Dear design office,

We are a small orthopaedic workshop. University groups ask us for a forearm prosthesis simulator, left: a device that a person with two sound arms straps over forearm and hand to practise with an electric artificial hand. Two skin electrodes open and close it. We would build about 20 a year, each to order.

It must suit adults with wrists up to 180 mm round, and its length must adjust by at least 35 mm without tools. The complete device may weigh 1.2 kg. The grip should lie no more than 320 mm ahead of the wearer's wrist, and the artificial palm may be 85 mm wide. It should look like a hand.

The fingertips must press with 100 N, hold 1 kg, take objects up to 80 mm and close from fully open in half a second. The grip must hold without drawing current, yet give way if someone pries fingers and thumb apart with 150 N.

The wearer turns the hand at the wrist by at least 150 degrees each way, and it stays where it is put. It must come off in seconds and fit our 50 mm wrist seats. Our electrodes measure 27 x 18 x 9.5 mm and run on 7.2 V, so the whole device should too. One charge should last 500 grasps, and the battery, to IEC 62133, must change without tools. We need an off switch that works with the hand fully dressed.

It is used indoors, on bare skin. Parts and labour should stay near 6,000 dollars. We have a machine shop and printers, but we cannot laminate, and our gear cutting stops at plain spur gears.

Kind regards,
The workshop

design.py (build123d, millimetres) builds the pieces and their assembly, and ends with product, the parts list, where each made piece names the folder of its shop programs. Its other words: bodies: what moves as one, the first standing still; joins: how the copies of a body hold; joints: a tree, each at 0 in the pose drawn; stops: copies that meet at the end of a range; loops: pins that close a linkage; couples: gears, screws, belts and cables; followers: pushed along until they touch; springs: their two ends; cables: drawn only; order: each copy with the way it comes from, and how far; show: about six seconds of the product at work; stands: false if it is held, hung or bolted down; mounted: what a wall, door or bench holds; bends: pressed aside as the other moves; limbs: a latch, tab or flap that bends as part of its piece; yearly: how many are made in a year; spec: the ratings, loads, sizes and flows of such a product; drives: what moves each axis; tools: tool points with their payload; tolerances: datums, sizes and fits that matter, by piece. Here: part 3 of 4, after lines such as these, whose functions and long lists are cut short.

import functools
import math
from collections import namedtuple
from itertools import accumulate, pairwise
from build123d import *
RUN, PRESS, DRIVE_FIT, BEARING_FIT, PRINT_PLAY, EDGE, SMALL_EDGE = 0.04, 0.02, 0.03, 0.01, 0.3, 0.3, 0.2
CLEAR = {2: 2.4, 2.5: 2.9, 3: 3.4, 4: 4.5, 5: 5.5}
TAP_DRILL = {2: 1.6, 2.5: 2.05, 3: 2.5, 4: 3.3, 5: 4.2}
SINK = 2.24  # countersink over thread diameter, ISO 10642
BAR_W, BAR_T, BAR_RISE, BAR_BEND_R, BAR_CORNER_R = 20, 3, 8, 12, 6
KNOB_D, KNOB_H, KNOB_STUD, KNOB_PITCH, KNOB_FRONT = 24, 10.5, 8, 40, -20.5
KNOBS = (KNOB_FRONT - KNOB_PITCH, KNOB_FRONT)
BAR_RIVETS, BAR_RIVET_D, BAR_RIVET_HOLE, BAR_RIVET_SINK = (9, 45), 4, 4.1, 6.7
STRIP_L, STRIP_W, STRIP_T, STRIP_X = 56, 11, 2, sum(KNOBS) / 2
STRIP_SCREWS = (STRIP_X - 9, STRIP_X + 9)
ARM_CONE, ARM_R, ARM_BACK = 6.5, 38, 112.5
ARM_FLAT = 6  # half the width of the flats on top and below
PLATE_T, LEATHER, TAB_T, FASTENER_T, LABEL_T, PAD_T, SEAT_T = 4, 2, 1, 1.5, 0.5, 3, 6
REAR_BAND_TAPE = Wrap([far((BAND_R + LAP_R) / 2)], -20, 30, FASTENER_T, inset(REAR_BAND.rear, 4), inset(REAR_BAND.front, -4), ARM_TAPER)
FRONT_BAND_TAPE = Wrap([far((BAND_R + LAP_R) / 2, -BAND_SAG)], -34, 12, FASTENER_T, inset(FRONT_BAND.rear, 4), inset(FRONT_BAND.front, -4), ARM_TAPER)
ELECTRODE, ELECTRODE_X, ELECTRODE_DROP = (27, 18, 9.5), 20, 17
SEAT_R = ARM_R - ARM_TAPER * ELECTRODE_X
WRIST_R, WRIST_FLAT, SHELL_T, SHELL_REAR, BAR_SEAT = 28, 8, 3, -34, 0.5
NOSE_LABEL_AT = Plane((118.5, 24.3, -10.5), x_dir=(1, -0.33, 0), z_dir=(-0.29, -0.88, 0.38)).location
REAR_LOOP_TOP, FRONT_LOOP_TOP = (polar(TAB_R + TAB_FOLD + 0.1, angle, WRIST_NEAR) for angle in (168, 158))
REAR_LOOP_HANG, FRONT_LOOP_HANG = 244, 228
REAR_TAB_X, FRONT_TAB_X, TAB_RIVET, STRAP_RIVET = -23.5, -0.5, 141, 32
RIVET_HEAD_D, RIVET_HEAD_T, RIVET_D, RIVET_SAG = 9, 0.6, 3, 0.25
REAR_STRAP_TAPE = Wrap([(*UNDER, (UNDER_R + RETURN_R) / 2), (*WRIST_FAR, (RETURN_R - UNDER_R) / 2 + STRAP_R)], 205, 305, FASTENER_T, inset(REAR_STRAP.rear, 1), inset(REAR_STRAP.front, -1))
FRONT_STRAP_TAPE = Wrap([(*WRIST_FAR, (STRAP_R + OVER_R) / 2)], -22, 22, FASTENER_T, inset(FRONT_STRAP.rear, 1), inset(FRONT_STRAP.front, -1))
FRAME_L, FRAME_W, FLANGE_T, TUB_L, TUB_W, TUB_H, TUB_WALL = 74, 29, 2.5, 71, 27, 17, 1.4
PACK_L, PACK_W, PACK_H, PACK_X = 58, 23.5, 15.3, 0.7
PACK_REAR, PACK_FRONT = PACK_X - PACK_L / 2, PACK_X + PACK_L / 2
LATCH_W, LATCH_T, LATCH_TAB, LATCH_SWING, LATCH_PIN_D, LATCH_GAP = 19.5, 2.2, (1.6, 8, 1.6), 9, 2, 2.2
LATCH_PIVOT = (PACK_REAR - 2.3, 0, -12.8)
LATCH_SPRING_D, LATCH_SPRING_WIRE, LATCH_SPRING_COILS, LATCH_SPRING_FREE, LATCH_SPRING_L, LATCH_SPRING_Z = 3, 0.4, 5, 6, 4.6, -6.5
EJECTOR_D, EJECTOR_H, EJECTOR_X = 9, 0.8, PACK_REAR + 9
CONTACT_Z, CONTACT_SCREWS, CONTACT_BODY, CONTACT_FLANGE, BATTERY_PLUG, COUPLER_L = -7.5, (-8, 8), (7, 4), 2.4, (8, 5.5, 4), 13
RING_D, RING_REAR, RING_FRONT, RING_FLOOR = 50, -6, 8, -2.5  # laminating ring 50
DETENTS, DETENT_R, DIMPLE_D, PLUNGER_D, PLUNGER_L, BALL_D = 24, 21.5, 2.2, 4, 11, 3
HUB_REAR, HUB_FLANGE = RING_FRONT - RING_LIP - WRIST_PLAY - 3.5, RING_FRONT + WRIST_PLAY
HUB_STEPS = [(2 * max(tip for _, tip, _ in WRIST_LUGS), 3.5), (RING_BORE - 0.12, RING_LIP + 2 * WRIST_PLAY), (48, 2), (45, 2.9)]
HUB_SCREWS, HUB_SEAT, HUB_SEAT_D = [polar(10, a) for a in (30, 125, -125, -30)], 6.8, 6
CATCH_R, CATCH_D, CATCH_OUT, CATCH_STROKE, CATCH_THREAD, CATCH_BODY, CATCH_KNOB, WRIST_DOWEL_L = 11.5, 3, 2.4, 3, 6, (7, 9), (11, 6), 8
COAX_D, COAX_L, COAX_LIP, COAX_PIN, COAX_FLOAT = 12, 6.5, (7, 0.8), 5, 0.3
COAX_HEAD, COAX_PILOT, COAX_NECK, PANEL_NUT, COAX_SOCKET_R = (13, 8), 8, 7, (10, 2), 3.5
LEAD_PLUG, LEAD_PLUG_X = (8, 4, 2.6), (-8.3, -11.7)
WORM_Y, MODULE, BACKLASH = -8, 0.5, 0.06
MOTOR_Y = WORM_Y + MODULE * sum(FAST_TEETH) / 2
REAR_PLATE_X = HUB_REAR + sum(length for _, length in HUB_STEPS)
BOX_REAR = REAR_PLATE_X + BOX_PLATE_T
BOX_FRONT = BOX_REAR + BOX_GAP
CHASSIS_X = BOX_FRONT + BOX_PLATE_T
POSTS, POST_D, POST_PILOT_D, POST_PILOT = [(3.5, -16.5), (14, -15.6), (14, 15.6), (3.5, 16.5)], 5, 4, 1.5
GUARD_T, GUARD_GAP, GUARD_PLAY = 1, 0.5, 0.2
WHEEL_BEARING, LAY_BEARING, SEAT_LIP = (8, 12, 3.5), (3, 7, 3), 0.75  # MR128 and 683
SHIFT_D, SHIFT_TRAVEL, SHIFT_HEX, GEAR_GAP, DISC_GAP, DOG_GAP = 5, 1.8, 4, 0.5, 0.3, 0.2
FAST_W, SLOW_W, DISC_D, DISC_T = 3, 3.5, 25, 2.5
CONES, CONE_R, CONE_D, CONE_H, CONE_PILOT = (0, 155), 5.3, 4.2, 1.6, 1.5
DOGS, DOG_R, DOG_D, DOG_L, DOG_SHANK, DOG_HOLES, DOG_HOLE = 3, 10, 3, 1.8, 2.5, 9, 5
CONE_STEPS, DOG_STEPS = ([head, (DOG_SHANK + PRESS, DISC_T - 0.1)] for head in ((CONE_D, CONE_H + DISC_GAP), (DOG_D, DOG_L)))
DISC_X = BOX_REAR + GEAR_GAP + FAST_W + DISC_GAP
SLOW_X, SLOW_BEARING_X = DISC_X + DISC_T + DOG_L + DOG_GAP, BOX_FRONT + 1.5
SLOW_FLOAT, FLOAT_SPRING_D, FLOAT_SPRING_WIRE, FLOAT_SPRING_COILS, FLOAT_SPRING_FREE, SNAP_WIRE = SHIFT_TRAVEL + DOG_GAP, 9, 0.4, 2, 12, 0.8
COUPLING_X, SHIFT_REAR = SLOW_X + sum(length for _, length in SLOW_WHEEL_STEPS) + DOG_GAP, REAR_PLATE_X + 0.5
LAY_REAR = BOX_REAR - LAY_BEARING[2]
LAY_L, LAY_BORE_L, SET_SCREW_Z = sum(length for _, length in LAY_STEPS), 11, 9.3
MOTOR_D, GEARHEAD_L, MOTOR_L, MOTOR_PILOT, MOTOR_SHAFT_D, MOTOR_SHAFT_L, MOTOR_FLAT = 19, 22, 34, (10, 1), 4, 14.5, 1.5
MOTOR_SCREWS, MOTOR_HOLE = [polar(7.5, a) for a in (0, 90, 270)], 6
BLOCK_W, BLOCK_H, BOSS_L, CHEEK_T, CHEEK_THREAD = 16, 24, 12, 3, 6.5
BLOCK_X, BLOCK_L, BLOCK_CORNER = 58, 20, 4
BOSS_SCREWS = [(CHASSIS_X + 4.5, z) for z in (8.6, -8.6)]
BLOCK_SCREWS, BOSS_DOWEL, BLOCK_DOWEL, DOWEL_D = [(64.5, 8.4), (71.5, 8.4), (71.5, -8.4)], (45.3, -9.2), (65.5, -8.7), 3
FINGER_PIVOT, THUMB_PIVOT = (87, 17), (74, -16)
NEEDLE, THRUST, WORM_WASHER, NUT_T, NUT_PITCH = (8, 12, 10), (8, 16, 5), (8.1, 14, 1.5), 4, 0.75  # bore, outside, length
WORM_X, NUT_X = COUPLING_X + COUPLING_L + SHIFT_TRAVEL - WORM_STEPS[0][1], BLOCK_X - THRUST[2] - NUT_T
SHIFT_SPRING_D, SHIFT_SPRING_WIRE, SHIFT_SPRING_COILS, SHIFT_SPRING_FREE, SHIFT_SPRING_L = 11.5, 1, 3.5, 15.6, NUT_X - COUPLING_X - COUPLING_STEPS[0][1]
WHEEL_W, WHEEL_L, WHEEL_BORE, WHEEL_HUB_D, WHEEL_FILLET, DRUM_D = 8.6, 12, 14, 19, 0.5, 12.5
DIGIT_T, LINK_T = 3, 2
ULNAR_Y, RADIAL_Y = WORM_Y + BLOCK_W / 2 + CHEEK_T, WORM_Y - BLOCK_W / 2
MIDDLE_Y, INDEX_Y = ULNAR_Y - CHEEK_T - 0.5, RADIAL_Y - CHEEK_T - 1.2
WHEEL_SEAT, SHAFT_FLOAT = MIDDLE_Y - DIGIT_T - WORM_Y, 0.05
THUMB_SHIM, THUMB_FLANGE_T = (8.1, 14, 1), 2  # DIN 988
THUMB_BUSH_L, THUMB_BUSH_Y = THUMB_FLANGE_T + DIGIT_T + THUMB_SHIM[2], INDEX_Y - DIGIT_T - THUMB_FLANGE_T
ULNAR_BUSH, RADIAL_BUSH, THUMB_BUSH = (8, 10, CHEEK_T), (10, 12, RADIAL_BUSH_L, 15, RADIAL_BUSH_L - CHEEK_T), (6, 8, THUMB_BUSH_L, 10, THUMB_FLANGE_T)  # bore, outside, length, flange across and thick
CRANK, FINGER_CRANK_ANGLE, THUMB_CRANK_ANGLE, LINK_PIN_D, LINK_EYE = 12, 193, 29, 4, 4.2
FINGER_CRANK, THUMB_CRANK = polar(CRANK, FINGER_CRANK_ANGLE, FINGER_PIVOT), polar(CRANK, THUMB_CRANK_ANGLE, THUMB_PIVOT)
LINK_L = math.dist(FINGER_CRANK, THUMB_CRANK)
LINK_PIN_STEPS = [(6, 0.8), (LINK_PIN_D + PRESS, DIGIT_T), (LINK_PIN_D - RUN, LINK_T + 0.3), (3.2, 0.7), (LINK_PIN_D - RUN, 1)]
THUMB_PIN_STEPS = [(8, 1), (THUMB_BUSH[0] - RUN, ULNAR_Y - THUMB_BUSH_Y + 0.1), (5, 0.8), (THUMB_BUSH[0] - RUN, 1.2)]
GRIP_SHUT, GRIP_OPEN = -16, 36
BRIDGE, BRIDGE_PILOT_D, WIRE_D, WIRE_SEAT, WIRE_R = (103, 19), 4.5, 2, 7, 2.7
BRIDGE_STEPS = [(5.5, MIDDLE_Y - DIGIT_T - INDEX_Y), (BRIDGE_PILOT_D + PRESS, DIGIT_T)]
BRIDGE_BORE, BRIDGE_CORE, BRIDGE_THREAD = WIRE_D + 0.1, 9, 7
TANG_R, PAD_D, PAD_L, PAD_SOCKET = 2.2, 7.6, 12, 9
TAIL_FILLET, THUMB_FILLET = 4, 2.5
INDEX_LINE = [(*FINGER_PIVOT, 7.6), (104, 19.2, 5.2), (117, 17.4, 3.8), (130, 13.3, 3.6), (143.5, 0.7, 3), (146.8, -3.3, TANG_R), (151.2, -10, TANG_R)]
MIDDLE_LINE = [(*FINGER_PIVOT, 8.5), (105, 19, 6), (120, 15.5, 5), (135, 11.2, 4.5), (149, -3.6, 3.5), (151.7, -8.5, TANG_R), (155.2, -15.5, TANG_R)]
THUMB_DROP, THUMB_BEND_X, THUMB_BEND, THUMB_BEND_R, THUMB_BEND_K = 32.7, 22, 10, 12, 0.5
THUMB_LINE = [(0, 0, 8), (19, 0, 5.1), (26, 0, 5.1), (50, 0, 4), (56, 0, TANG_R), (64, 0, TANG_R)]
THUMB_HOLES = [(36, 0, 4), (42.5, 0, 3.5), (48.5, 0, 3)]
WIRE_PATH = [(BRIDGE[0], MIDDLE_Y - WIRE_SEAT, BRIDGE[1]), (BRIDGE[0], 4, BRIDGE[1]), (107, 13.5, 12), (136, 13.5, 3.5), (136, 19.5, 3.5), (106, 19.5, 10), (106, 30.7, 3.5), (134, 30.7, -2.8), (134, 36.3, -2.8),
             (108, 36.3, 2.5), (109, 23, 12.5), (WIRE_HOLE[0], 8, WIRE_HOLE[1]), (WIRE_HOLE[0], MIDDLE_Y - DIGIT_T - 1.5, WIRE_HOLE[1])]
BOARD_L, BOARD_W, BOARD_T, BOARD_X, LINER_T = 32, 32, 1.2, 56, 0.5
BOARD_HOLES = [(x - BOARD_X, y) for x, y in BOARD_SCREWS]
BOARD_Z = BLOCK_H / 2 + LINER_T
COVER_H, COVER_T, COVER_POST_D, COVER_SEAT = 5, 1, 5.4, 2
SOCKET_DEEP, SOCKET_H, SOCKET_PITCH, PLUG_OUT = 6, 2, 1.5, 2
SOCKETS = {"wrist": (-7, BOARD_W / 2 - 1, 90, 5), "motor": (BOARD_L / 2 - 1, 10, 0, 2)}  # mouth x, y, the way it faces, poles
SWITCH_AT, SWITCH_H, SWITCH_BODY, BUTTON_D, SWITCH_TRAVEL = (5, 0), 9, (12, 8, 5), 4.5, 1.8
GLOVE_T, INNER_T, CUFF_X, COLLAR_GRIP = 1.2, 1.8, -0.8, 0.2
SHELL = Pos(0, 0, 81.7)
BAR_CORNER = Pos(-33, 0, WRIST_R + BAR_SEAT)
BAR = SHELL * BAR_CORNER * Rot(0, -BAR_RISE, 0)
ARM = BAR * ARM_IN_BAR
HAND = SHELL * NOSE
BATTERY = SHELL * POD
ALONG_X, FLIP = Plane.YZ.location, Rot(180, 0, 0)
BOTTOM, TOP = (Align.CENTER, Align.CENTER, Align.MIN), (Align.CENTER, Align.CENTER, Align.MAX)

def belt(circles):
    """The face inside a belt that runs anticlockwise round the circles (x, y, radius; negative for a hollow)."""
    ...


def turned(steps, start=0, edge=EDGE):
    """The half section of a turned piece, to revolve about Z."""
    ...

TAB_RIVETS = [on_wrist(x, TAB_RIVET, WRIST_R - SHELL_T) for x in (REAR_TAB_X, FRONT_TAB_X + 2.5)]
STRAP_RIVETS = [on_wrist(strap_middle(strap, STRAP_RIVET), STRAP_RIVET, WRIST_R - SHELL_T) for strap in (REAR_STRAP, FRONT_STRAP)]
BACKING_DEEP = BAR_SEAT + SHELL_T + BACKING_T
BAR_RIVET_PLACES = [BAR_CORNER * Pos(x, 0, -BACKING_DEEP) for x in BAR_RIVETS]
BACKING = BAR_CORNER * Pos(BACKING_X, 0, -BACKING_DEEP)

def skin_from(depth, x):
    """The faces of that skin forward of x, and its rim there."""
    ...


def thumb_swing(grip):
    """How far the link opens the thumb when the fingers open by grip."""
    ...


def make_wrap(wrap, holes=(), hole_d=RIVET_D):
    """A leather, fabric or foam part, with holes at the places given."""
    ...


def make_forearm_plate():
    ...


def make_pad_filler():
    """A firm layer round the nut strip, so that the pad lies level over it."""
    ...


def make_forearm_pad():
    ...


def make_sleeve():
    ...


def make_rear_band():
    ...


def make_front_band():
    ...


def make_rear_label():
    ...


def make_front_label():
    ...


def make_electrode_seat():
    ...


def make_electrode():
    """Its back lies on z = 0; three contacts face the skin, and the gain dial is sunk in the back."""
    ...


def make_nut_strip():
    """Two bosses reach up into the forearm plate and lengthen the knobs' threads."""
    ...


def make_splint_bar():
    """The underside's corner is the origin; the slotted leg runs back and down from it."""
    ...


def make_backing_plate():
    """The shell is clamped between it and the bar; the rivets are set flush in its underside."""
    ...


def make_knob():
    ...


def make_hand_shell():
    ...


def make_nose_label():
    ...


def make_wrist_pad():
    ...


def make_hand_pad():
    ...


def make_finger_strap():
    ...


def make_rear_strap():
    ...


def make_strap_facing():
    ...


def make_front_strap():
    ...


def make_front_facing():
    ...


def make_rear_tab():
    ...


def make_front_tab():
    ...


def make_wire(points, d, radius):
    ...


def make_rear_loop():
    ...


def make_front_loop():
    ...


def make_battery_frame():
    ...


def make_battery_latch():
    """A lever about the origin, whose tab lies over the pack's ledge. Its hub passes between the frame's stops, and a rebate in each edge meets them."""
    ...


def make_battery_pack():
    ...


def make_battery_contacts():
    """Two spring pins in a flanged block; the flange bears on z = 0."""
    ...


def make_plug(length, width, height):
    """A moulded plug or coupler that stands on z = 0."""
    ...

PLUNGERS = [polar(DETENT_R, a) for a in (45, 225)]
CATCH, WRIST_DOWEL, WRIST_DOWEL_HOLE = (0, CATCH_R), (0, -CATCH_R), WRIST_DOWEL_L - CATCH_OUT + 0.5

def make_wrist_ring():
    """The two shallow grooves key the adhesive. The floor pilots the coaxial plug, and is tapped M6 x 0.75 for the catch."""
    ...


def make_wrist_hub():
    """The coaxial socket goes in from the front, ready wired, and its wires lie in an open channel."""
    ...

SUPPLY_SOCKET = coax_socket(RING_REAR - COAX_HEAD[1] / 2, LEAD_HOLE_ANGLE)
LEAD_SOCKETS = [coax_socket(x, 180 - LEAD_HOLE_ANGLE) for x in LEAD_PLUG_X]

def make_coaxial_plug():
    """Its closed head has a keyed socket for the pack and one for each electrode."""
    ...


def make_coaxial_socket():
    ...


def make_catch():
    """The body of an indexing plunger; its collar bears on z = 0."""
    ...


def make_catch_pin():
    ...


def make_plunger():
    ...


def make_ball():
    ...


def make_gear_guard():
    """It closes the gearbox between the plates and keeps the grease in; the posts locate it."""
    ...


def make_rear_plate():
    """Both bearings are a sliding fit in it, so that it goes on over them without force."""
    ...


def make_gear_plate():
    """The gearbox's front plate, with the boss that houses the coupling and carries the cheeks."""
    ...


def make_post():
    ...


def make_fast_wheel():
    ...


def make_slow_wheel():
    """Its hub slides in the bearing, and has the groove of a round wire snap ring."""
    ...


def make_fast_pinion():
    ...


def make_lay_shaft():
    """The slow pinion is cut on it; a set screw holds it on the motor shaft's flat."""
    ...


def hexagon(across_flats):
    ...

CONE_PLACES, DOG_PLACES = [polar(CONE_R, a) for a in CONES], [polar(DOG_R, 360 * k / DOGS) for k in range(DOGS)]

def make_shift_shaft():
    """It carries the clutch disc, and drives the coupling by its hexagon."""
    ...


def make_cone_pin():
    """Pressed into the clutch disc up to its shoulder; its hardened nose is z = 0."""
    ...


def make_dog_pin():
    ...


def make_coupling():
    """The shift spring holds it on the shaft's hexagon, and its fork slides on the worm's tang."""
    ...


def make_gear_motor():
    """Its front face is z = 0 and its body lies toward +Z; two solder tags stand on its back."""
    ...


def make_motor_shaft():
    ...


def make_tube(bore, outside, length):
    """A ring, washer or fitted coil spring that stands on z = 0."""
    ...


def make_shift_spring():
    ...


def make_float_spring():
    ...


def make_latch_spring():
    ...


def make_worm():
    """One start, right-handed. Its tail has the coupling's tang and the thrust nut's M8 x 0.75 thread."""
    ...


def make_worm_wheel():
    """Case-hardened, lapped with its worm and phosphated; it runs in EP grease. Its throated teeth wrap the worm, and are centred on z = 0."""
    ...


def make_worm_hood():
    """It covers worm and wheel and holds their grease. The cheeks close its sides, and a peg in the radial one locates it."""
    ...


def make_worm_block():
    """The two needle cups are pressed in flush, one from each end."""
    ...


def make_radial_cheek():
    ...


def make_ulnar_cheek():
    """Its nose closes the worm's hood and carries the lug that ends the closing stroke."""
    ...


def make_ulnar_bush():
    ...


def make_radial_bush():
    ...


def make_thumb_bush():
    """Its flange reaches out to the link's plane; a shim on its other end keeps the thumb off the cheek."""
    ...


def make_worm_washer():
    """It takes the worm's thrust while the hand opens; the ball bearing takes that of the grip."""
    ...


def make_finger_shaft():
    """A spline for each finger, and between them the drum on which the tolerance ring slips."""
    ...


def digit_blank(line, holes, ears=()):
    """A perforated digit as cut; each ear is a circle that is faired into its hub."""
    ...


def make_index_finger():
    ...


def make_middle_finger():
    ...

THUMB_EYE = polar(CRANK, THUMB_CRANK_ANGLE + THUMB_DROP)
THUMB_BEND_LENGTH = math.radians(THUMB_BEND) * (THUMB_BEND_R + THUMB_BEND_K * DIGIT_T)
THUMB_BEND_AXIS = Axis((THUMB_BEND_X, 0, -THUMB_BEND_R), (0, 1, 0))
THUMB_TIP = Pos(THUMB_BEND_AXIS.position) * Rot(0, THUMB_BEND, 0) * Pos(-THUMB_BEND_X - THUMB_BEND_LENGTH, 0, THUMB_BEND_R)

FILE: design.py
def thumb_blank():
    with BuildSketch() as blank:
        add(digit_blank(THUMB_LINE, THUMB_HOLES, [(*THUMB_EYE, 4.6)]))
        fillet(blank.vertices().sort_by_distance((CRANK, 0))[0], THUMB_FILLET)
    return blank.sketch


def make_thumb():
    """Bent toward the middle finger, so that it meets both fingertips."""
    with BuildPart() as flat:
        extrude(thumb_blank(), DIGIT_T, (0, 0, 1))
        Hole(THUMB_BUSH[1] / 2)
        with Locations(THUMB_EYE):
            Hole(LINK_PIN_D / 2)
    with BuildPart() as thumb:
        add(flat.part.split(Plane.YZ.offset(THUMB_BEND_X), Keep.BOTTOM))
        revolve(thumb.faces().sort_by(Axis.X)[-1], THUMB_BEND_AXIS, THUMB_BEND)
        add(THUMB_TIP * flat.part.split(Plane.YZ.offset(THUMB_BEND_X + THUMB_BEND_LENGTH), Keep.TOP))
    return thumb.part


def link_blank():
    return belt([(0, 0, LINK_EYE), (LINK_L, 0, LINK_EYE)])


def make_link():
    with BuildPart() as link:
        extrude(link_blank(), LINK_T, (0, 0, 1))
        with Locations((0, 0), (LINK_L, 0)):
            Hole(LINK_PIN_D / 2)
    return link.part


def make_pin(steps, start=0):
    with BuildPart() as pin:
        revolve(turned(steps, start, SMALL_EDGE), Axis.Z)
    return pin.part


def make_link_pin():
    return make_pin(LINK_PIN_STEPS)


def make_thumb_pin():
    return make_pin(THUMB_PIN_STEPS)


def make_bridge():
    """It ties the two fingers together and holds one end of the wire of the two passive ones."""
    with BuildPart() as bridge:
        revolve(turned(BRIDGE_STEPS), Axis.Z)
        Hole(BRIDGE_BORE / 2)
        Cylinder(TAP_DRILL[3] / 2, BRIDGE_CORE, align=BOTTOM, mode=Mode.SUBTRACT)
        Cylinder(3 / 2, BRIDGE_THREAD, align=BOTTOM, mode=Mode.SUBTRACT)
    return bridge.part


def make_finger_wire():
    """One loop through ring and little finger. Both its ends are held in the middle finger, so that it cannot turn."""
    return make_wire(WIRE_PATH, WIRE_D, WIRE_R)


def make_tip_pad():
    """A cap that is pushed over a digit's tang; its mouth is z = 0."""
    with BuildPart() as pad:
        Cylinder(PAD_D / 2, PAD_L, align=BOTTOM)
        fillet(pad.edges().sort_by(Axis.Z)[-1], PAD_D / 2 - 0.4)
        Box(2 * TANG_R - 0.2, DIGIT_T - 0.2, PAD_SOCKET, align=BOTTOM, mode=Mode.SUBTRACT)
    return pad.part


# ---------------------------------------------------------------- Electronics and skin


def board_outline():
    with BuildSketch() as outline:
        RectangleRounded(BOARD_L, BOARD_W, 2)
        with Locations(*BOARD_HOLES):
            Circle(2.2 / 2, mode=Mode.SUBTRACT)
    return outline.sketch


def make_control_board():
    with BuildPart() as board:
        extrude(board_outline(), BOARD_T)
    return board.part


def make_board_liner():
    with BuildPart() as liner:
        extrude(board_outline(), LINER_T)
    return liner.part


def socket_width(poles):
    return SOCKET_PITCH * poles + 3.8


def socket_place(name):
    """The middle of a socket's mouth on the board's top; X points out of it."""
    x, y, facing, _ = SOCKETS[name]
    return Pos(x, y) * Rot(0, 0, facing)


def make_board_socket(poles):
    with BuildPart() as socket:
        Box(SOCKET_DEEP, socket_width(poles), SOCKET_H, align=(Align.MAX, Align.CENTER, Align.MIN))
        with Locations((0, 0, 0.4)):
            Box(SOCKET_DEEP - 2, socket_width(poles) - 2, SOCKET_H - 0.7, align=(Align.MAX, Align.CENTER, Align.MIN), mode=Mode.SUBTRACT)
    return socket.part


def make_board_plug(poles):
    with BuildPart() as plug:
        with Locations((PLUG_OUT, 0, 0.4)):
            Box(SOCKET_DEEP - 2 + PLUG_OUT, socket_width(poles) - 2 + 2 * PRESS, SOCKET_H - 0.7, align=(Align.MAX, Align.CENTER, Align.MIN))
    return plug.part

def make_switch():
    with BuildPart() as switch:
        Box(*SWITCH_BODY, align=BOTTOM)
        with Locations((0, 0, 1)):
            Cylinder((BUTTON_D + RUN) / 2, SWITCH_H, align=BOTTOM, mode=Mode.SUBTRACT)
    return switch.part


def make_switch_button():
    return make_pin([(BUTTON_D, SWITCH_H - 1 - SWITCH_TRAVEL)], 1 + SWITCH_TRAVEL)


def make_board_cover():
    with BuildPart() as cover:
        with BuildSketch():
            RectangleRounded(BOARD_L, BOARD_W, 2)
        extrude(amount=COVER_H)
        chamfer(cover.edges().group_by(Axis.Z)[-1], 0.6)
        with BuildSketch():
            RectangleRounded(BOARD_L - 2 * COVER_T, BOARD_W - 2 * COVER_T, 1)
        extrude(amount=COVER_H - COVER_T, mode=Mode.SUBTRACT)
        with Locations(*BOARD_HOLES):
            Cylinder(COVER_POST_D / 2, COVER_H - COVER_T, align=BOTTOM)
            with Locations((0, 0, COVER_H)):
                CounterBoreHole(CLEAR[2] / 2, 2.05, COVER_H - COVER_SEAT)
        with BuildSketch(Plane.XY.offset(COVER_H - COVER_T)):  # a collar as high as the button keeps knocks off it
            with Locations(SWITCH_AT):
                RectangleRounded(SWITCH_BODY[0] + 2 * (PRINT_PLAY + COVER_T), SWITCH_BODY[1] + 2 * (PRINT_PLAY + COVER_T), 1.5)
        extrude(amount=SWITCH_H - COVER_H + COVER_T)
        with Locations(SWITCH_AT):
            Box(SWITCH_BODY[0] + 2 * PRINT_PLAY, SWITCH_BODY[1] + 2 * PRINT_PLAY, SWITCH_H, align=BOTTOM, mode=Mode.SUBTRACT)
        for name, (*_, poles) in SOCKETS.items():
            with Locations(socket_place(name)):
                Box(4, socket_width(poles) + 0.6, SOCKET_H + 0.5, align=BOTTOM, mode=Mode.SUBTRACT)
    return cover.part


COLLAR_X, COLLAR_D = REAR_PLATE_X - HUB_STEPS[-1][1] + 0.2, HUB_STEPS[-1][0] - 2 * COLLAR_GRIP
COLLAR_END, GLOVE_X = REAR_PLATE_X - 0.1, CUFF_X + 0.2


def make_inner_hand():
    """The soft hand under the glove; its collar stretches by half over the palm, and grips the wrist hub behind the rear plate."""
    outside, rim = skin_from(GLOVE_T, COLLAR_X)
    inside, step = skin_from(GLOVE_T + INNER_T, COLLAR_END)
    mouth, throat = (Wire.make_circle(COLLAR_D / 2, Plane.YZ.offset(x)) for x in (COLLAR_X, COLLAR_END))
    with BuildPart() as hand:
        add(Solid(Shell([*outside, Face(rim, [mouth]), Face.extrude(mouth.edge(), (COLLAR_END - COLLAR_X, 0, 0)), Face(step, [throat]), *inside])), clean=False)
    return hand.part


def make_glove():
    (outside, rim), (inside, mouth) = (skin_from(depth, GLOVE_X) for depth in (0, GLOVE_T))
    with BuildPart() as glove:
        add(Solid(Shell([*outside, Face(rim, [mouth]), *inside])), clean=False)
    return glove.part


# ---------------------------------------------------------------- Standard parts


def make_screw(kind, d, length):
    head_d, head_h = {"cap": (1.5 * d + 0.8, d), "button": (1.9 * d, 0.55 * d), "sunk": (SINK * d, 0.62 * d), "pan": (1.9 * d, 0.8 * d), "set": (d, 0)}[kind]
    with BuildPart() as screw:
        Cylinder(d / 2, length, align=TOP)
        if kind == "sunk":
            Cone(d / 2, head_d / 2, head_h, align=TOP)
        elif head_h:
            Cylinder(head_d / 2, head_h, align=BOTTOM)
            fillet(screw.edges().sort_by(Axis.Z)[-1], head_h * (0.1 if kind == "cap" else 0.7))
        with BuildSketch(Plane.XY.offset(0 if kind == "sunk" else head_h)):
            if kind == "pan":
                Rectangle(d, d / 4)
                Rectangle(d / 4, d)
            else:
                add(hexagon(d * {"cap": 0.8, "set": 0.5}.get(kind, 0.63)))
        extrude(amount=-0.4 * d, mode=Mode.SUBTRACT)
    return screw.part


def make_nut(d, across_flats, thick):
    with BuildPart() as nut:
        extrude(hexagon(across_flats), thick)
        Hole(d / 2)
    return nut.part


def make_snap_ring():
    """A round wire snap ring, DIN 7993 A8; its middle plane is z = 0."""
    with BuildPart() as ring:
        with BuildSketch(Plane.XZ):
            with Locations((WHEEL_BEARING[0] / 2, 0)):
                Circle(SNAP_WIRE / 2)
        revolve(revolution_arc=330)
    return ring.part


def make_clip(groove, outside, thick):
    with BuildPart() as clip:
        with BuildSketch():
            Circle(outside / 2)
            Circle(groove / 2, mode=Mode.SUBTRACT)
            Rectangle(outside, 0.82 * groove, align=(Align.MIN, Align.CENTER), mode=Mode.SUBTRACT)
        extrude(amount=thick)
    return clip.part


def make_flat_rivet(grip):
    """A two-part leather rivet as set, through a grip that starts at z = 0; its inner head is sunk in the shell."""
    return make_pin([(RIVET_HEAD_D - 1, RIVET_HEAD_T), (RIVET_D, grip + RIVET_SAG), (RIVET_HEAD_D, RIVET_HEAD_T)], -RIVET_HEAD_T - RIVET_SAG)


def make_solid_rivet(d, grip):
    """Its round head stands on z = 0, and its end is set flush into a countersink."""
    with BuildPart() as rivet:
        revolve(turned([(d, grip), (1.75 * d, 0.6 * d)], -grip, 0), Axis.Z)
        fillet(rivet.edges().sort_by(Axis.Z)[-1], 0.55 * d)
        with Locations((0, 0, -grip)):
            Cone(BAR_RIVET_SINK / 2, d / 2, (BAR_RIVET_SINK - d) / 2, align=BOTTOM)
    return rivet.part


def bearing_rings(bore, outside, width):
    middle = bore + 0.33 * (outside - bore)
    return make_tube(bore, middle, width), make_tube(middle + 0.06, outside, width)


# ---------------------------------------------------------------- Assembly

BOARD = HAND * Pos(BOARD_X, 0, BOARD_Z)
BOARD_TOP = BOARD * Pos(0, 0, BOARD_T)
LINK_Y = INDEX_Y - DIGIT_T - 0.2
BALL_X = HUB_FLANGE + DIMPLE_D / 2 - BALL_D / math.sqrt(2)
RIVET_GRIP = BAR_T + BACKING_DEEP


def axial(x, y=0, z=0):
    """A place in the hand with Z toward the fingertips and X toward the little finger."""
    return HAND * Pos(x, y, z) * ALONG_X


def across(y, at=(0, 0), turn=0):
    """A place in the hand with Z toward the thumb's side, and X and Y as in the side view."""
    return HAND * Pos(at[0], y, at[1]) * Rot(90, 0, 0) * Rot(0, 0, turn)


def heading(a, b):
    return math.degrees(math.atan2(b[1] - a[1], b[0] - a[0]))


def on_tang(line):
    """Where a tip pad sits on a digit."""
    return Pos(*line[-1][:2], DIGIT_T / 2) * Rot(0, 0, heading(*line[-2:])) * Pos(TANG_R - PAD_SOCKET, 0, 0) * ALONG_X


THUMB = across(INDEX_Y, THUMB_PIVOT, -THUMB_DROP)
TIP_PADS = [across(INDEX_Y) * on_tang(INDEX_LINE), across(MIDDLE_Y) * on_tang(MIDDLE_LINE), THUMB * THUMB_TIP * on_tang(THUMB_LINE)]
SEATS = [ARM * Pos(0, side * ARM_FLAT, 0) * Rot(angle, 0, 0) * Pos(ELECTRODE_X, SEAT_R, 0) * Rot(0, 0, -ARM_CONE) for side, angle in ((-1, 180 + ELECTRODE_DROP), (1, -ELECTRODE_DROP))]
IN_SEAT = Pos(0, -1.2, 0) * Rot(90, 0, 0)
CONTACTS = BATTERY * Pos(TUB_L / 2, 0, CONTACT_Z) * ALONG_X
COUPLER = SHELL * Plane((117.5, -32, 24.5), x_dir=(0, 1, 0), z_dir=(1, 0, 1.05)).location
LATCH_SPRING = BATTERY * Pos(PACK_REAR - PRINT_PLAY - LATCH_T + 1 - LATCH_SPRING_L, 0, LATCH_SPRING_Z) * ALONG_X
CHEEK_SCREWS = BOSS_SCREWS + BLOCK_SCREWS

if __name__ == "__main__":
    knob, lead_plug, supply_plug = make_knob(), make_plug(*LEAD_PLUG), make_plug(*BATTERY_PLUG)
    seat, electrode = make_electrode_seat(), make_electrode()
    bar_rivet, tab_rivet, strap_rivet = make_solid_rivet(BAR_RIVET_D, RIVET_GRIP), make_flat_rivet(SHELL_T + 2 * TAB_T), make_flat_rivet(SHELL_T + LEATHER)
    strip_screw, contact_screw, hub_screw = make_screw("sunk", 3, 6), make_screw("pan", 2.2, 6.5), make_screw("cap", 3, 10)
    sunk_screw, board_screw = make_screw("sunk", 2.5, 8), make_screw("cap", 2, 8)
    plunger, ball, post, dowel = make_plunger(), make_ball(), make_post(), make_pin([(DOWEL_D, BLOCK_W + 2 * CHEEK_T)])
    (wheel_inner, wheel_outer), (lay_inner, lay_outer) = bearing_rings(*WHEEL_BEARING), bearing_rings(*LAY_BEARING)
    cone_pin, dog_pin, link_pin, link_clip, tip_pad = make_cone_pin(), make_dog_pin(), make_link_pin(), make_clip(3.2, 7, 0.6), make_tip_pad()
    needle_bearing = make_tube(NEEDLE[0] + 0.03, *NEEDLE[1:])
    wheel_bearings = [axial(BOX_REAR - WHEEL_BEARING[2], WORM_Y), axial(SLOW_BEARING_X, WORM_Y)]
    assembly = Compound(children=[
        ARM * make_forearm_plate(),  # Forearm plate-1
        ARM * make_pad_filler(),  # Pad filler-1
        ARM * make_forearm_pad(),  # Forearm pad-1
        ARM * make_sleeve(),  # Sleeve-1
        ARM * make_rear_band(),  # Rear band-1
        ARM * make_front_band(),  # Front band-1
        ARM * make_wrap(REAR_BAND_TAPE),  # Rear band tape-1
        ARM * make_wrap(FRONT_BAND_TAPE),  # Front band tape-1
        ARM * make_rear_label(),  # Rear label-1
        ARM * make_front_label(),  # Front label-1
        *[place * seat for place in SEATS],  # Electrode seat
        *[place * IN_SEAT * electrode for place in SEATS],  # Electrode
        BAR * Pos(STRIP_X, 0, -PLATE_T - STRIP_T) * make_nut_strip(),  # Nut strip-1
        *[BAR * Pos(x, 0, 0) * strip_screw for x in STRIP_SCREWS],  # Strip screw
        *[BAR * Pos(x, 0, BAR_T) * knob for x in KNOBS],  # Knob
        SHELL * BAR_CORNER * make_splint_bar(),  # Splint bar-1
        SHELL * make_hand_shell(),  # Hand shell-1
        *[SHELL * place * Pos(0, 0, RIVET_GRIP) * bar_rivet for place in BAR_RIVET_PLACES],  # Bar rivet
        SHELL * BACKING * make_backing_plate(),  # Backing plate-1
        SHELL * NOSE_LABEL_AT * make_nose_label(),  # Nose label-1
        SHELL * make_wrist_pad(),  # Wrist pad-1
        SHELL * make_hand_pad(),  # Hand pad-1
        SHELL * make_finger_strap(),  # Finger strap-1
        SHELL * make_rear_strap(),  # Rear strap-1
        SHELL * make_strap_facing(),  # Strap facing-1
        SHELL * make_front_strap(),  # Front strap-1
        SHELL * make_front_facing(),  # Front facing-1
        SHELL * make_wrap(REAR_STRAP_TAPE),  # Rear strap tape-1
        SHELL * make_wrap(FRONT_STRAP_TAPE),  # Front strap tape-1
        SHELL * make_rear_tab(),  # Rear tab-1
        SHELL * make_front_tab(),  # Front tab-1
        SHELL * Pos(REAR_TAB_X, *REAR_LOOP_TOP) * Rot(REAR_LOOP_HANG - 180, 0, 0) * make_rear_loop(),  # Rear loop-1
        SHELL * Pos(FRONT_TAB_X - 1, *FRONT_LOOP_TOP) * Rot(FRONT_LOOP_HANG - 180, 0, 0) * make_front_loop(),  # Front loop-1
        *[SHELL * place * tab_rivet for place in TAB_RIVETS],  # Tab rivet
        *[SHELL * place * strap_rivet for place in STRAP_RIVETS],  # Strap rivet
        BATTERY * make_battery_frame(),  # Battery frame-1
        BATTERY * make_battery_pack(),  # Battery pack-1
        BATTERY * Pos(LATCH_PIVOT) * make_battery_latch(),  # Battery latch-1
        BATTERY * Pos(LATCH_PIVOT) * Rot(90, 0, 0) * Pos(0, 0, -13) * make_pin([(LATCH_PIN_D, 26)]),  # Latch pin-1
        LATCH_SPRING * make_latch_spring(),  # Latch spring-1
        BATTERY * Pos(EJECTOR_X, 0, -PACK_H - EJECTOR_H) * make_tube(3.2, EJECTOR_D, EJECTOR_H),  # Pack ejector-1
        CONTACTS * make_battery_contacts(),  # Battery contacts-1
        *[CONTACTS * Pos(y, 0, CONTACT_FLANGE) * contact_screw for y in CONTACT_SCREWS],  # Contact screw
        *[place * supply_plug for place in (CONTACTS * Pos(0, 0, 1.5), axial(0) * SUPPLY_SOCKET)],  # Battery plug
        COUPLER * make_plug(COUPLER_L, 3, 4),  # Lead coupler-1
        axial(0) * make_wrist_ring(),  # Wrist ring-1
        *[axial(RING_FRONT, *p) * plunger for p in PLUNGERS],  # Plunger
        *[axial(BALL_X, *p) * ball for p in PLUNGERS],  # Plunger ball
        axial(0) * make_coaxial_plug(),  # Coaxial plug-1
        axial(RING_FLOOR) * make_nut(COAX_NECK, *PANEL_NUT),  # Panel nut-1
        *[axial(0) * place * lead_plug for place in LEAD_SOCKETS],  # Electrode plug
        axial(RING_REAR, *CATCH) * make_catch(),  # Catch-1
        axial(RING_REAR, *CATCH) * make_catch_pin(),  # Catch pin-1
        axial(0) * make_wrist_hub(),  # Wrist hub-1
        axial(HUB_REAR - CATCH_OUT, *WRIST_DOWEL) * make_pin([(CATCH_D, WRIST_DOWEL_L)]),  # Wrist dowel-1
        axial(HUB_REAR + COAX_LIP[1]) * make_coaxial_socket(),  # Coaxial socket-1
        *[axial(HUB_SEAT, *p) * FLIP * hub_screw for p in HUB_SCREWS],  # Hub screw
        axial(REAR_PLATE_X) * make_rear_plate(),  # Rear plate-1
        axial(BOX_FRONT) * make_gear_plate(),  # Gear plate-1
        axial(BOX_REAR + GUARD_PLAY) * make_gear_guard(),  # Gear guard-1
        *[axial(BOX_REAR, *p) * post for p in POSTS],  # Post
        *[axial(REAR_PLATE_X, *p) * FLIP * sunk_screw for p in POSTS],  # Rear plate screw
        *[axial(CHASSIS_X, *p) * sunk_screw for p in POSTS],  # Post screw
        *[place * wheel_inner for place in wheel_bearings],  # Wheel bearing inner
        *[place * wheel_outer for place in wheel_bearings],  # Wheel bearing outer
        axial(LAY_REAR, MOTOR_Y) * lay_inner,  # Lay bearing inner-1
        axial(LAY_REAR, MOTOR_Y) * lay_outer,  # Lay bearing outer-1
        axial(DISC_X - DISC_GAP, WORM_Y) * FLIP * make_fast_wheel(),  # Fast wheel-1
        axial(SLOW_X, WORM_Y) * make_slow_wheel(),  # Slow wheel-1
        axial(SLOW_X + SLOW_W, WORM_Y) * make_float_spring(),  # Float spring-1
        axial(SLOW_BEARING_X + WHEEL_BEARING[2] + SNAP_WIRE / 2, WORM_Y) * make_snap_ring(),  # Snap ring-1
        axial(LAY_REAR, MOTOR_Y) * make_lay_shaft(),  # Lay shaft-1
        axial(BOX_REAR + GEAR_GAP, MOTOR_Y) * make_fast_pinion(),  # Fast pinion-1
        axial(LAY_REAR + SET_SCREW_Z, MOTOR_Y + MOTOR_FLAT + 3) * Rot(0, 90, 0) * make_screw("set", 3, 3),  # Set screw-1
        axial(SHIFT_REAR, WORM_Y) * make_shift_shaft(),  # Shift shaft-1
        *[axial(DISC_X - CONE_STEPS[0][1], WORM_Y + y, z) * cone_pin for y, z in CONE_PLACES],  # Cone pin
        *[axial(DISC_X + DISC_T + DOG_L, WORM_Y + y, z) * FLIP * dog_pin for y, z in DOG_PLACES],  # Dog pin
        axial(COUPLING_X, WORM_Y) * make_coupling(),  # Coupling-1
        axial(NUT_X - SHIFT_SPRING_L, WORM_Y) * make_shift_spring(),  # Shift spring-1
        axial(CHASSIS_X, MOTOR_Y) * make_gear_motor(),  # Gear motor-1
        axial(CHASSIS_X, MOTOR_Y) * make_motor_shaft(),  # Motor shaft-1
        *[axial(BOX_FRONT, MOTOR_Y + y, z) * FLIP * sunk_screw for y, z in MOTOR_SCREWS],  # Motor screw
        axial(WORM_X, WORM_Y) * make_worm(),  # Worm-1
        axial(NUT_X, WORM_Y) * make_nut(THRUST[0], 13, NUT_T),  # Fine nut-1
        axial(BLOCK_X - THRUST[2], WORM_Y) * make_tube(THRUST[0], THRUST[1] - 0.2, 3.5),  # Thrust bearing race-1
        axial(BLOCK_X - 1.5, WORM_Y) * make_tube(THRUST[0] + 0.2, THRUST[1], 1.5),  # Thrust bearing seat-1
        *[axial(BLOCK_X + k * NEEDLE[2], WORM_Y) * needle_bearing for k in range(2)],  # Needle bearing
        axial(BLOCK_X + BLOCK_L, WORM_Y) * make_worm_washer(),  # Worm washer-1
        across(RADIAL_Y + BLOCK_W) * make_worm_block(),  # Worm block-1
        across(RADIAL_Y + BLOCK_W) * make_worm_hood(),  # Worm hood-1
        across(RADIAL_Y) * make_radial_cheek(),  # Radial cheek-1
        across(ULNAR_Y) * make_ulnar_cheek(),  # Ulnar cheek-1
        *[across(y, p) * turn * sunk_screw for y, turn in ((RADIAL_Y - CHEEK_T, Rot()), (ULNAR_Y, FLIP)) for p in CHEEK_SCREWS],  # Cheek screw
        *[across(ULNAR_Y, p) * dowel for p in (BOSS_DOWEL, BLOCK_DOWEL)],  # Cheek dowel
        across(ULNAR_Y, FINGER_PIVOT) * make_ulnar_bush(),  # Ulnar bush-1
        across(RADIAL_Y - RADIAL_BUSH[2], FINGER_PIVOT) * FLIP * make_radial_bush(),  # Radial bush-1
        across(ULNAR_Y, FINGER_PIVOT) * make_finger_shaft(),  # Finger shaft-1
        across(WORM_Y + WHEEL_SEAT, FINGER_PIVOT) * make_tube(DRUM_D - PRESS, WHEEL_BORE + PRESS, WHEEL_L),  # Tolerance ring-1
        across(WORM_Y, FINGER_PIVOT, -90) * make_worm_wheel(),  # Worm wheel-1
        across(INDEX_Y) * make_index_finger(),  # Index finger-1
        across(MIDDLE_Y) * make_middle_finger(),  # Middle finger-1
        across(INDEX_Y - DIGIT_T, FINGER_PIVOT) * make_tube(4.3, 12, 1),  # Finger washer-1
        across(INDEX_Y - DIGIT_T - 1, FINGER_PIVOT) * make_screw("button", 4, 8),  # Finger screw-1
        across(INDEX_Y, BRIDGE) * FLIP * make_bridge(),  # Bridge-1
        across(INDEX_Y - DIGIT_T, BRIDGE) * make_screw("button", 3, 8),  # Bridge screw-1
        HAND * make_finger_wire(),  # Finger wire-1
        THUMB * make_thumb(),  # Thumb-1
        across(THUMB_BUSH_Y, THUMB_PIVOT) * FLIP * make_thumb_bush(),  # Thumb bush-1
        across(INDEX_Y, THUMB_PIVOT) * FLIP * make_tube(*THUMB_SHIM),  # Thumb shim-1
        across(THUMB_BUSH_Y - 0.05 - THUMB_PIN_STEPS[0][1], THUMB_PIVOT) * FLIP * make_thumb_pin(),  # Thumb pin-1
        across(ULNAR_Y + 0.8, THUMB_PIVOT, -90) * make_clip(5, 11, 0.7),  # Thumb clip-1
        across(LINK_Y, FINGER_CRANK, heading(FINGER_CRANK, THUMB_CRANK)) * make_link(),  # Link-1
        *[across(INDEX_Y + LINK_PIN_STEPS[0][1], p) * link_pin for p in (FINGER_CRANK, THUMB_CRANK)],  # Link pin
        *[across(LINK_Y - LINK_T - 0.15, p) * link_clip for p in (FINGER_CRANK, THUMB_CRANK)],  # Link clip
        *[place * tip_pad for place in TIP_PADS],  # Tip pad
        BOARD * Pos(0, 0, -LINER_T) * make_board_liner(),  # Board liner-1
        BOARD * make_control_board(),  # Control board-1
        BOARD_TOP * make_board_cover(),  # Board cover-1
        *[BOARD_TOP * Pos(*p, COVER_SEAT) * board_screw for p in BOARD_HOLES],  # Board screw
        BOARD_TOP * Pos(*SWITCH_AT) * make_switch(),  # Switch-1
        BOARD_TOP * Pos(*SWITCH_AT) * make_switch_button(),  # Switch button-1
        BOARD_TOP * socket_place("wrist") * make_board_socket(SOCKETS["wrist"][3]),  # Wrist socket-1
        BOARD_TOP * socket_place("wrist") * make_board_plug(SOCKETS["wrist"][3]),  # Wrist plug-1
        BOARD_TOP * socket_place("motor") * make_board_socket(SOCKETS["motor"][3]),  # Drive socket-1
        BOARD_TOP * socket_place("motor") * make_board_plug(SOCKETS["motor"][3]),  # Drive plug-1
        HAND * make_inner_hand(),  # Inner hand-1
        HAND * make_glove(),  # Glove-1
    ])


def made(material, finish=None, **more):
    return {"material": material, "finish": finish or material, **more}


def bought(name, finish=None, material=None, grams=None, **more):
    return {"bought": name, **{k: v for k, v in (("finish", finish), ("material", material), ("grams", grams)) if v}, **more}


def thread(male, d, pitch, start, end, at=(0, 0)):
    return {"male": male, "d": d, "pitch": pitch, "from": [*at, start], "to": [*at, end]}


def at(place, x=0, y=0, z=0):
    return [round(v, 3) for v in (place * Pos(x, y, z)).position]


def way(place, x, y, z):
    return [round(v, 5) for v in (place * Pos(x, y, z)).position - place.position]


def copies(name, count):
    return [f"{name}-{k + 1}" for k in range(count)]


BLUE, LEAD_BLUE, TAN, SKIN, BEIGE = "#24598a", "#2a74c4", "#d9823f", "#d79a82", "#f3be92"

MADE = {
    "Forearm plate": made("ABS", f"{TAN} plastic"),
    "Pad filler": made("leather", "black leather"),
    "Forearm pad": made("foam", "black foam"),
    "Electrode seat": made("foam", "black foam"),
    "Wrist pad": made("foam", "black foam"),
    "Hand pad": made("foam", "black foam"),
    **{name: made("leather", f"{BLUE} leather") for name in ("Sleeve", "Rear band", "Front band", "Rear strap", "Strap facing", "Front strap", "Front facing", "Rear tab", "Front tab", "Finger strap")},
    "Rear label": made("fabric", "#d8d8e0 fabric"),
    "Front label": made("fabric", "#e8f4f8 fabric"),
    "Nose label": made("PET", "white plastic"),
    "Nut strip": made("stainless steel 303"),
    "Splint bar": made("stainless spring steel 301"),
    "Backing plate": made("stainless steel 304"),
    "Hand shell": made("resin", "#2e2e30 plastic"),
    "Rear loop": made("stainless steel 304"),
    "Front loop": made("stainless steel 304"),
    "Battery frame": made("resin", f"{BEIGE} plastic"),
    "Battery latch": made("resin", f"{BEIGE} plastic"),
    "Latch spring": made("stainless steel 304"),
    "Wrist ring": made("aluminium 6061-T6", "black anodised aluminium"),
    "Wrist hub": made("aluminium 6061-T6", "dark grey anodised aluminium"),
    "Rear plate": made("aluminium 6061-T6"),
    "Gear plate": made("aluminium 6061-T6"),
    "Post": made("stainless steel 303"),
    **{name: made("resin", "black plastic") for name in ("Gear guard", "Worm hood")},
    **{name: made("alloy steel 42CrMo4") for name in ("Slow wheel", "Fast pinion", "Lay shaft", "Shift shaft", "Dog pin", "Coupling", "Finger shaft")},
    **{name: made("stainless steel 304") for name in ("Shift spring", "Float spring")},
    **{name: made("case-hardening steel 16MnCr5") for name in ("Fast wheel", "Cone pin", "Worm", "Worm wheel")},
    **{name: made("phosphor bronze") for name in ("Worm washer", "Ulnar bush", "Radial bush", "Thumb bush")},
    "Worm block": made("aluminium 6061-T6"),
    **{name: made("aluminium 7075-T6") for name in ("Radial cheek", "Ulnar cheek", "Index finger", "Middle finger", "Thumb")},
    "Bridge": made("stainless steel 303"),
    "Finger wire": made("stainless spring steel 301"),
    "Thumb pin": made("alloy steel 42CrMo4"),
    "Link pin": made("alloy steel 42CrMo4"),
    "Link": made("phosphor bronze"),
    "Tip pad": made("silicone", "white silicone"),
    "Board liner": made("PET", "white plastic"),
    "Control board": made("FR4", "green"),
    "Board cover": made("resin", "black plastic"),
    "Inner hand": made("silicone", f"{SKIN} silicone"),
    "Glove": made("silicone", f"{SKIN} silicone"),
}
MOTOR = "planetary gear motor 19 mm, brushed DC 7.2 V 10 W, 1.4 ohm, 13000 rpm, 35:1"
INDEXING_PLUNGER = "mini indexing plunger M6x0.75 with knob, hardened pin 3, 3 mm stroke"
PLUNGER = "smooth ball plunger 4x11, 12 to 22 N, 0.9 mm stroke"
SWITCH = "latching push switch 12 x 8 x 9, on-off, 3 A 30 V DC, 1.8 mm travel"
THRUST_BEARING = "thrust ball bearing F8-16M 8x16x5"
BOUGHT = {
    **{name: bought("hook and loop tape, mated pair, cut to size", "black fabric", "fabric") for name in ("Rear band tape", "Front band tape", "Rear strap tape", "Front strap tape")},
    "Electrode": bought("myoelectrode with amplifier, 7.2 V, 27 x 18 x 9.5", "#cfa888 plastic", "ABS", 4.5),
    "Knob": bought("star knob 24 with stud M5x8", "black plastic", "PA6-GF30", 6, threads=[thread(True, 5, 0.8, 0, -KNOB_STUD)]),
    "Strip screw": bought("ISO10642 M3x6"),
    "Bar rivet": bought("solid round head rivet DIN 660, 4 x 11", "copper", "copper", 1.5, set=True),
    "Tab rivet": bought("tubular leather rivet 3 x 5, head 9", "nickel", "brass C260", 0.4, set=True),
    "Strap rivet": bought("tubular leather rivet 3 x 5, head 9", "nickel", "brass C260", 0.4, set=True),
    "Battery pack": bought("lithium-ion battery pack 7.2 V 800 mAh with protection and thermistor", f"{BEIGE} plastic", "ABS", 51),
    "Pack ejector": bought("conical spring 9 x 4 x 0.4, free length 6.5, 1.5 N when nested flat", "stainless steel", "stainless spring steel 301", 0.1),
    "Latch pin": bought("ISO2338 2x26"),
    "Battery contacts": bought("spring-pin battery connector, 2-pole, 5 A", f"{BEIGE} plastic", "PA6", 1),
    "Contact screw": bought("TAPPING 2.2x6.5"),
    "Battery plug": bought("keyed plug, 2-pole, 5 A", "#efcdb4 plastic", "PA6", 0.4),
    "Lead coupler": bought("keyed in-line connector, 2-pole, 5 A", "#e6d2bd plastic", "PA6", 0.4),
    "Plunger": bought(PLUNGER, "stainless steel", "stainless steel 303", 0.6),
    "Plunger ball": bought(PLUNGER, "stainless steel", "stainless steel 420", 0.1),
    "Catch": bought(INDEXING_PLUNGER, "stainless steel", "stainless steel 303", 2.5, threads=[thread(True, CATCH_THREAD, NUT_PITCH, 0, RING_FLOOR - RING_REAR)]),
    "Catch pin": bought(INDEXING_PLUNGER, "black plastic", "stainless steel 420", 1.5),
    "Wrist dowel": bought("hardened dowel pin ISO 8734, 3 x 8", "steel", "bearing steel 100Cr6", 0.4),
    "Coaxial plug": bought("coaxial wrist plug with three keyed sockets, 5-pole slip ring, 5 A", "black plastic", "PA6", 4, threads=[thread(True, COAX_NECK, NUT_PITCH, RING_FLOOR - 0.5, RING_FLOOR + PANEL_NUT[1] + 0.3)]),
    "Panel nut": bought("panel nut M7x0.75, 10 x 2", "nickel", "brass C360", 0.8, threads=[thread(False, COAX_NECK, NUT_PITCH, 0, PANEL_NUT[1])]),
    "Electrode plug": bought("keyed plug, 3-pole, 1 mm pitch", "#e6d2bd plastic", "PA6", 0.1),
    "Coaxial socket": bought("coaxial wrist socket with sprung contacts, 5-pole slip ring, 5 A", "black plastic", "PA6", 2),
    "Fine nut": bought("ISO4035 M8x0.75"),
    "Hub screw": bought("ISO4762 M3x10"),
    "Rear plate screw": bought("ISO10642 M2.5x8"),
    "Motor screw": bought("ISO10642 M2.5x8"),
    "Post screw": bought("ISO10642 M2.5x8"),
    "Wheel bearing inner": bought("ball bearing MR128 8x12x3.5", "steel", "bearing steel 100Cr6", 0.4),
    "Wheel bearing outer": bought("ball bearing MR128 8x12x3.5", "steel", "bearing steel 100Cr6", 0.7),
    "Lay bearing inner": bought("BEARING 683"),
    "Lay bearing outer": bought("BEARING 683"),
    "Snap ring": bought("round wire snap ring DIN 7993 A8", "steel", "spring steel", 0.1, flexible=True),
    "Set screw": bought("ISO4026 M3x3"),
    "Gear motor": bought(MOTOR, "steel", "mild steel S235", 78, threads=[thread(False, 2.5, 0.45, 0, 5, p) for p in MOTOR_SCREWS]),
    "Motor shaft": bought(MOTOR, "steel", "stainless steel 420", 2),
    "Thrust bearing race": bought(THRUST_BEARING, "steel", "bearing steel 100Cr6", 2.4),
    "Thrust bearing seat": bought(THRUST_BEARING, "steel", "bearing steel 100Cr6", 1.5),
    "Needle bearing": bought("drawn cup needle bearing HK0810 8x12x10", "steel", "bearing steel 100Cr6", 3),
    "Cheek screw": bought("ISO10642 M2.5x8"),
    "Cheek dowel": bought("ISO2338 3x22"),
    "Tolerance ring": bought("tolerance ring 14x12, slips at 18 N m", "steel", "stainless spring steel 301", 1),
    "Finger washer": bought("large washer ISO 7093, 4.3 x 12 x 1", "stainless steel", "stainless steel 304"),
    "Finger screw": bought("ISO7380 M4x8"),
    "Bridge screw": bought("ISO7380 M3x8"),
    "Thumb shim": bought("shim washer DIN 988, 8 x 14 x 1", "stainless steel", "stainless steel 304"),
    "Thumb clip": bought("DIN6799 5"),
    "Link clip": bought("DIN6799 3.2"),
    "Board screw": bought("ISO4762 M2x8"),
    "Switch": bought(SWITCH, "black plastic", "PA6", 0.8),
    "Switch button": bought(SWITCH, "black plastic", "PA6", 0.1),
    "Wrist socket": bought("board socket, 5-pole, 1.5 mm pitch, 3.5 A", "white plastic", "PA6", 0.2),
    "Wrist plug": bought("keyed plug, 5-pole, 1.5 mm pitch, 3.5 A", "white plastic", "PA6", 0.1),
    "Drive socket": bought("board socket, 2-pole, 1.5 mm pitch, 3.5 A", "white plastic", "PA6", 0.1),
    "Drive plug": bought("keyed plug, 2-pole, 1.5 mm pitch, 3.5 A", "white plastic", "PA6", 0.1),
}
PIECES = {name: {"folder": name.lower().replace(" ", "_"), **piece} for name, piece in MADE.items()} | BOUGHT

HAND_X, HAND_Y, HAND_Z, BAR_X, BAR_Z = way(HAND, 1, 0, 0), [0, 1, 0], way(HAND, 0, 0, 1), way(BAR, 1, 0, 0), way(BAR, 0, 0, 1)
HAND_BACK, THUMB_SIDE, HAND_DOWN, BAR_DOWN = way(HAND, -1, 0, 0), [0, -1, 0], way(HAND, 0, 0, -1), way(BAR, 0, 0, -1)
PACK_OUT, PACK_ACROSS = way(BATTERY, 0, 0, 1), way(BATTERY, 0, 1, 0)
THUMB_RANGE = [round(thumb_swing(grip), 1) for grip in (GRIP_SHUT, GRIP_OPEN)]

BODIES = {
    "cuff": ["Forearm plate-1", "Pad filler-1", "Forearm pad-1", "Sleeve-1", "Rear band-1", "Front band-1", "Rear band tape-1", "Front band tape-1", "Rear label-1", "Front label-1", "Nut strip-1",
             *copies("Electrode seat", 2), *copies("Electrode", 2), *copies("Strip screw", 2)],
    "rear knob": ["Knob-1"],
    "front knob": ["Knob-2"],
    "shell": ["Splint bar-1", "Backing plate-1", "Hand shell-1", "Nose label-1", "Wrist pad-1", "Hand pad-1", "Finger strap-1", "Rear strap-1", "Strap facing-1", "Front strap-1", "Front facing-1", "Rear strap tape-1", "Front strap tape-1",
              "Rear tab-1", "Front tab-1", "Rear loop-1", "Front loop-1", "Battery frame-1", "Battery pack-1", "Pack ejector-1", "Latch pin-1", "Latch spring-1", "Battery contacts-1", "Lead coupler-1", "Wrist ring-1", "Coaxial plug-1", "Panel nut-1", "Catch-1",
              *(c for name in ("Bar rivet", "Tab rivet", "Strap rivet", "Contact screw", "Battery plug", "Electrode plug", "Plunger") for c in copies(name, 2))],
    "latch": ["Battery latch-1"],
    "catch": ["Catch pin-1"],
    "upper ball": ["Plunger ball-1"],
    "lower ball": ["Plunger ball-2"],
    "hand": ["Wrist hub-1", "Wrist dowel-1", "Coaxial socket-1", "Rear plate-1", "Gear plate-1", "Gear guard-1", "Lay bearing outer-1", "Gear motor-1", "Thrust bearing seat-1", "Worm washer-1", "Worm block-1", "Worm hood-1", "Radial cheek-1", "Ulnar cheek-1",
             "Ulnar bush-1", "Radial bush-1", "Thumb pin-1", "Thumb clip-1", "Board liner-1", "Control board-1", "Board cover-1", "Switch-1", "Wrist socket-1", "Wrist plug-1", "Drive socket-1", "Drive plug-1", "Inner hand-1", "Glove-1",
             *(c for name, count in (("Hub screw", 4), ("Post", 4), ("Rear plate screw", 4), ("Post screw", 4), ("Wheel bearing outer", 2), ("Motor screw", 3), ("Needle bearing", 2), ("Cheek screw", 10), ("Cheek dowel", 2), ("Board screw", 2))
               for c in copies(name, count))],
    "fingers": ["Finger shaft-1", "Tolerance ring-1", "Worm wheel-1", "Index finger-1", "Middle finger-1", "Finger washer-1", "Finger screw-1", "Bridge-1", "Bridge screw-1", "Finger wire-1", "Link pin-1", "Link clip-1", "Tip pad-1", "Tip pad-2"],
    "thumb": ["Thumb-1", "Thumb bush-1", "Thumb shim-1", "Link pin-2", "Link clip-2", "Tip pad-3"],
    "link": ["Link-1"],
    "button": ["Switch button-1"],
    "worm": ["Worm-1", "Fine nut-1", "Thrust bearing race-1", "Shift spring-1"],
    "clutch": ["Shift shaft-1", "Coupling-1", *copies("Cone pin", len(CONES)), *copies("Dog pin", DOGS)],
    "fast wheel": ["Fast wheel-1", "Wheel bearing inner-1"],
    "slow ring": ["Wheel bearing inner-2", "Float spring-1"],
    "slow wheel": ["Slow wheel-1", "Snap ring-1"],
    "lay shaft": ["Lay shaft-1", "Fast pinion-1", "Set screw-1", "Motor shaft-1", "Lay bearing inner-1"],
}


def joined(kind, *pairs):
    return [[a, b, kind] for a, b in pairs]


# The sleeve is glued along its near edge only: the far edge opens for the arm, and the bands close it.
JOINS = [
    *joined("sew", ("Rear band-1", "Sleeve-1"), ("Front band-1", "Sleeve-1"), ("Rear label-1", "Rear band-1"), ("Front label-1", "Front band-1"), ("Strap facing-1", "Rear strap-1"),
            ("Front facing-1", "Front strap-1"), *((f"{name} tape-1", f"{name}-1") for name in ("Rear band", "Front band", "Rear strap", "Front strap"))),
    *joined("glue", ("Sleeve-1", "Forearm plate-1"), ("Pad filler-1", "Forearm plate-1"), ("Forearm pad-1", "Pad filler-1"), *((c, "Sleeve-1") for c in copies("Electrode seat", 2)), ("Coaxial socket-1", "Wrist hub-1"),
            *((c, "Wrist ring-1") for c in copies("Plunger", 2)), ("Pack ejector-1", "Battery frame-1"),
            ("Finger wire-1", "Bridge-1"), ("Finger wire-1", "Middle finger-1"), *((f"{name}-1", "Hand shell-1") for name in ("Nose label", "Wrist pad", "Hand pad", "Finger strap", "Battery frame", "Wrist ring"))),
    *joined("press", *zip(copies("Electrode", 2), copies("Electrode seat", 2)),
            ("Wrist dowel-1", "Wrist hub-1"), ("Wheel bearing outer-2", "Gear plate-1"), ("Wheel bearing inner-1", "Fast wheel-1"), ("Lay bearing inner-1", "Lay shaft-1"), ("Fast pinion-1", "Lay shaft-1"),
            *((c, "Shift shaft-1") for c in copies("Cone pin", len(CONES)) + copies("Dog pin", DOGS)),
            *((c, "Worm block-1") for c in copies("Needle bearing", 2)), ("Cheek dowel-1", "Gear plate-1"), ("Cheek dowel-2", "Worm block-1"), ("Ulnar bush-1", "Ulnar cheek-1"), ("Radial bush-1", "Radial cheek-1"), ("Thumb bush-1", "Thumb-1"),
            ("Tolerance ring-1", "Finger shaft-1"), ("Tolerance ring-1", "Worm wheel-1"), ("Bridge-1", "Middle finger-1"), ("Link pin-1", "Index finger-1"), ("Link pin-2", "Thumb-1"),
            ("Tip pad-1", "Index finger-1"), ("Tip pad-2", "Middle finger-1"), ("Tip pad-3", "Thumb-1"), ("Wrist plug-1", "Wrist socket-1"), ("Drive plug-1", "Drive socket-1"),
            ("Battery plug-1", "Battery contacts-1"), *((c, "Coaxial plug-1") for c in ("Battery plug-2", *copies("Electrode plug", 2))), ("Inner hand-1", "Wrist hub-1"), ("Glove-1", "Inner hand-1")),
    *joined("snap", ("Snap ring-1", "Slow wheel-1")),
    *joined("glue", ("Fine nut-1", "Worm-1"), ("Catch-1", "Wrist ring-1"), ("Set screw-1", "Lay shaft-1"), ("Finger screw-1", "Finger shaft-1"), ("Bridge screw-1", "Bridge-1")),  # thread locker
    *joined("solder", *((c, "Control board-1") for c in ("Switch-1", "Wrist socket-1", "Drive socket-1"))),
]


def joint(name, kind, on, moves, where, axis, limits=None, **more):
    return {"name": name, "type": kind, "on": on, "moves": moves, "at": where, "axis": axis, **({"range": limits} if limits else {}), **more}


WORM_AT, LAY_AT = at(HAND, BLOCK_X, WORM_Y), at(HAND, BOX_FRONT, MOTOR_Y)
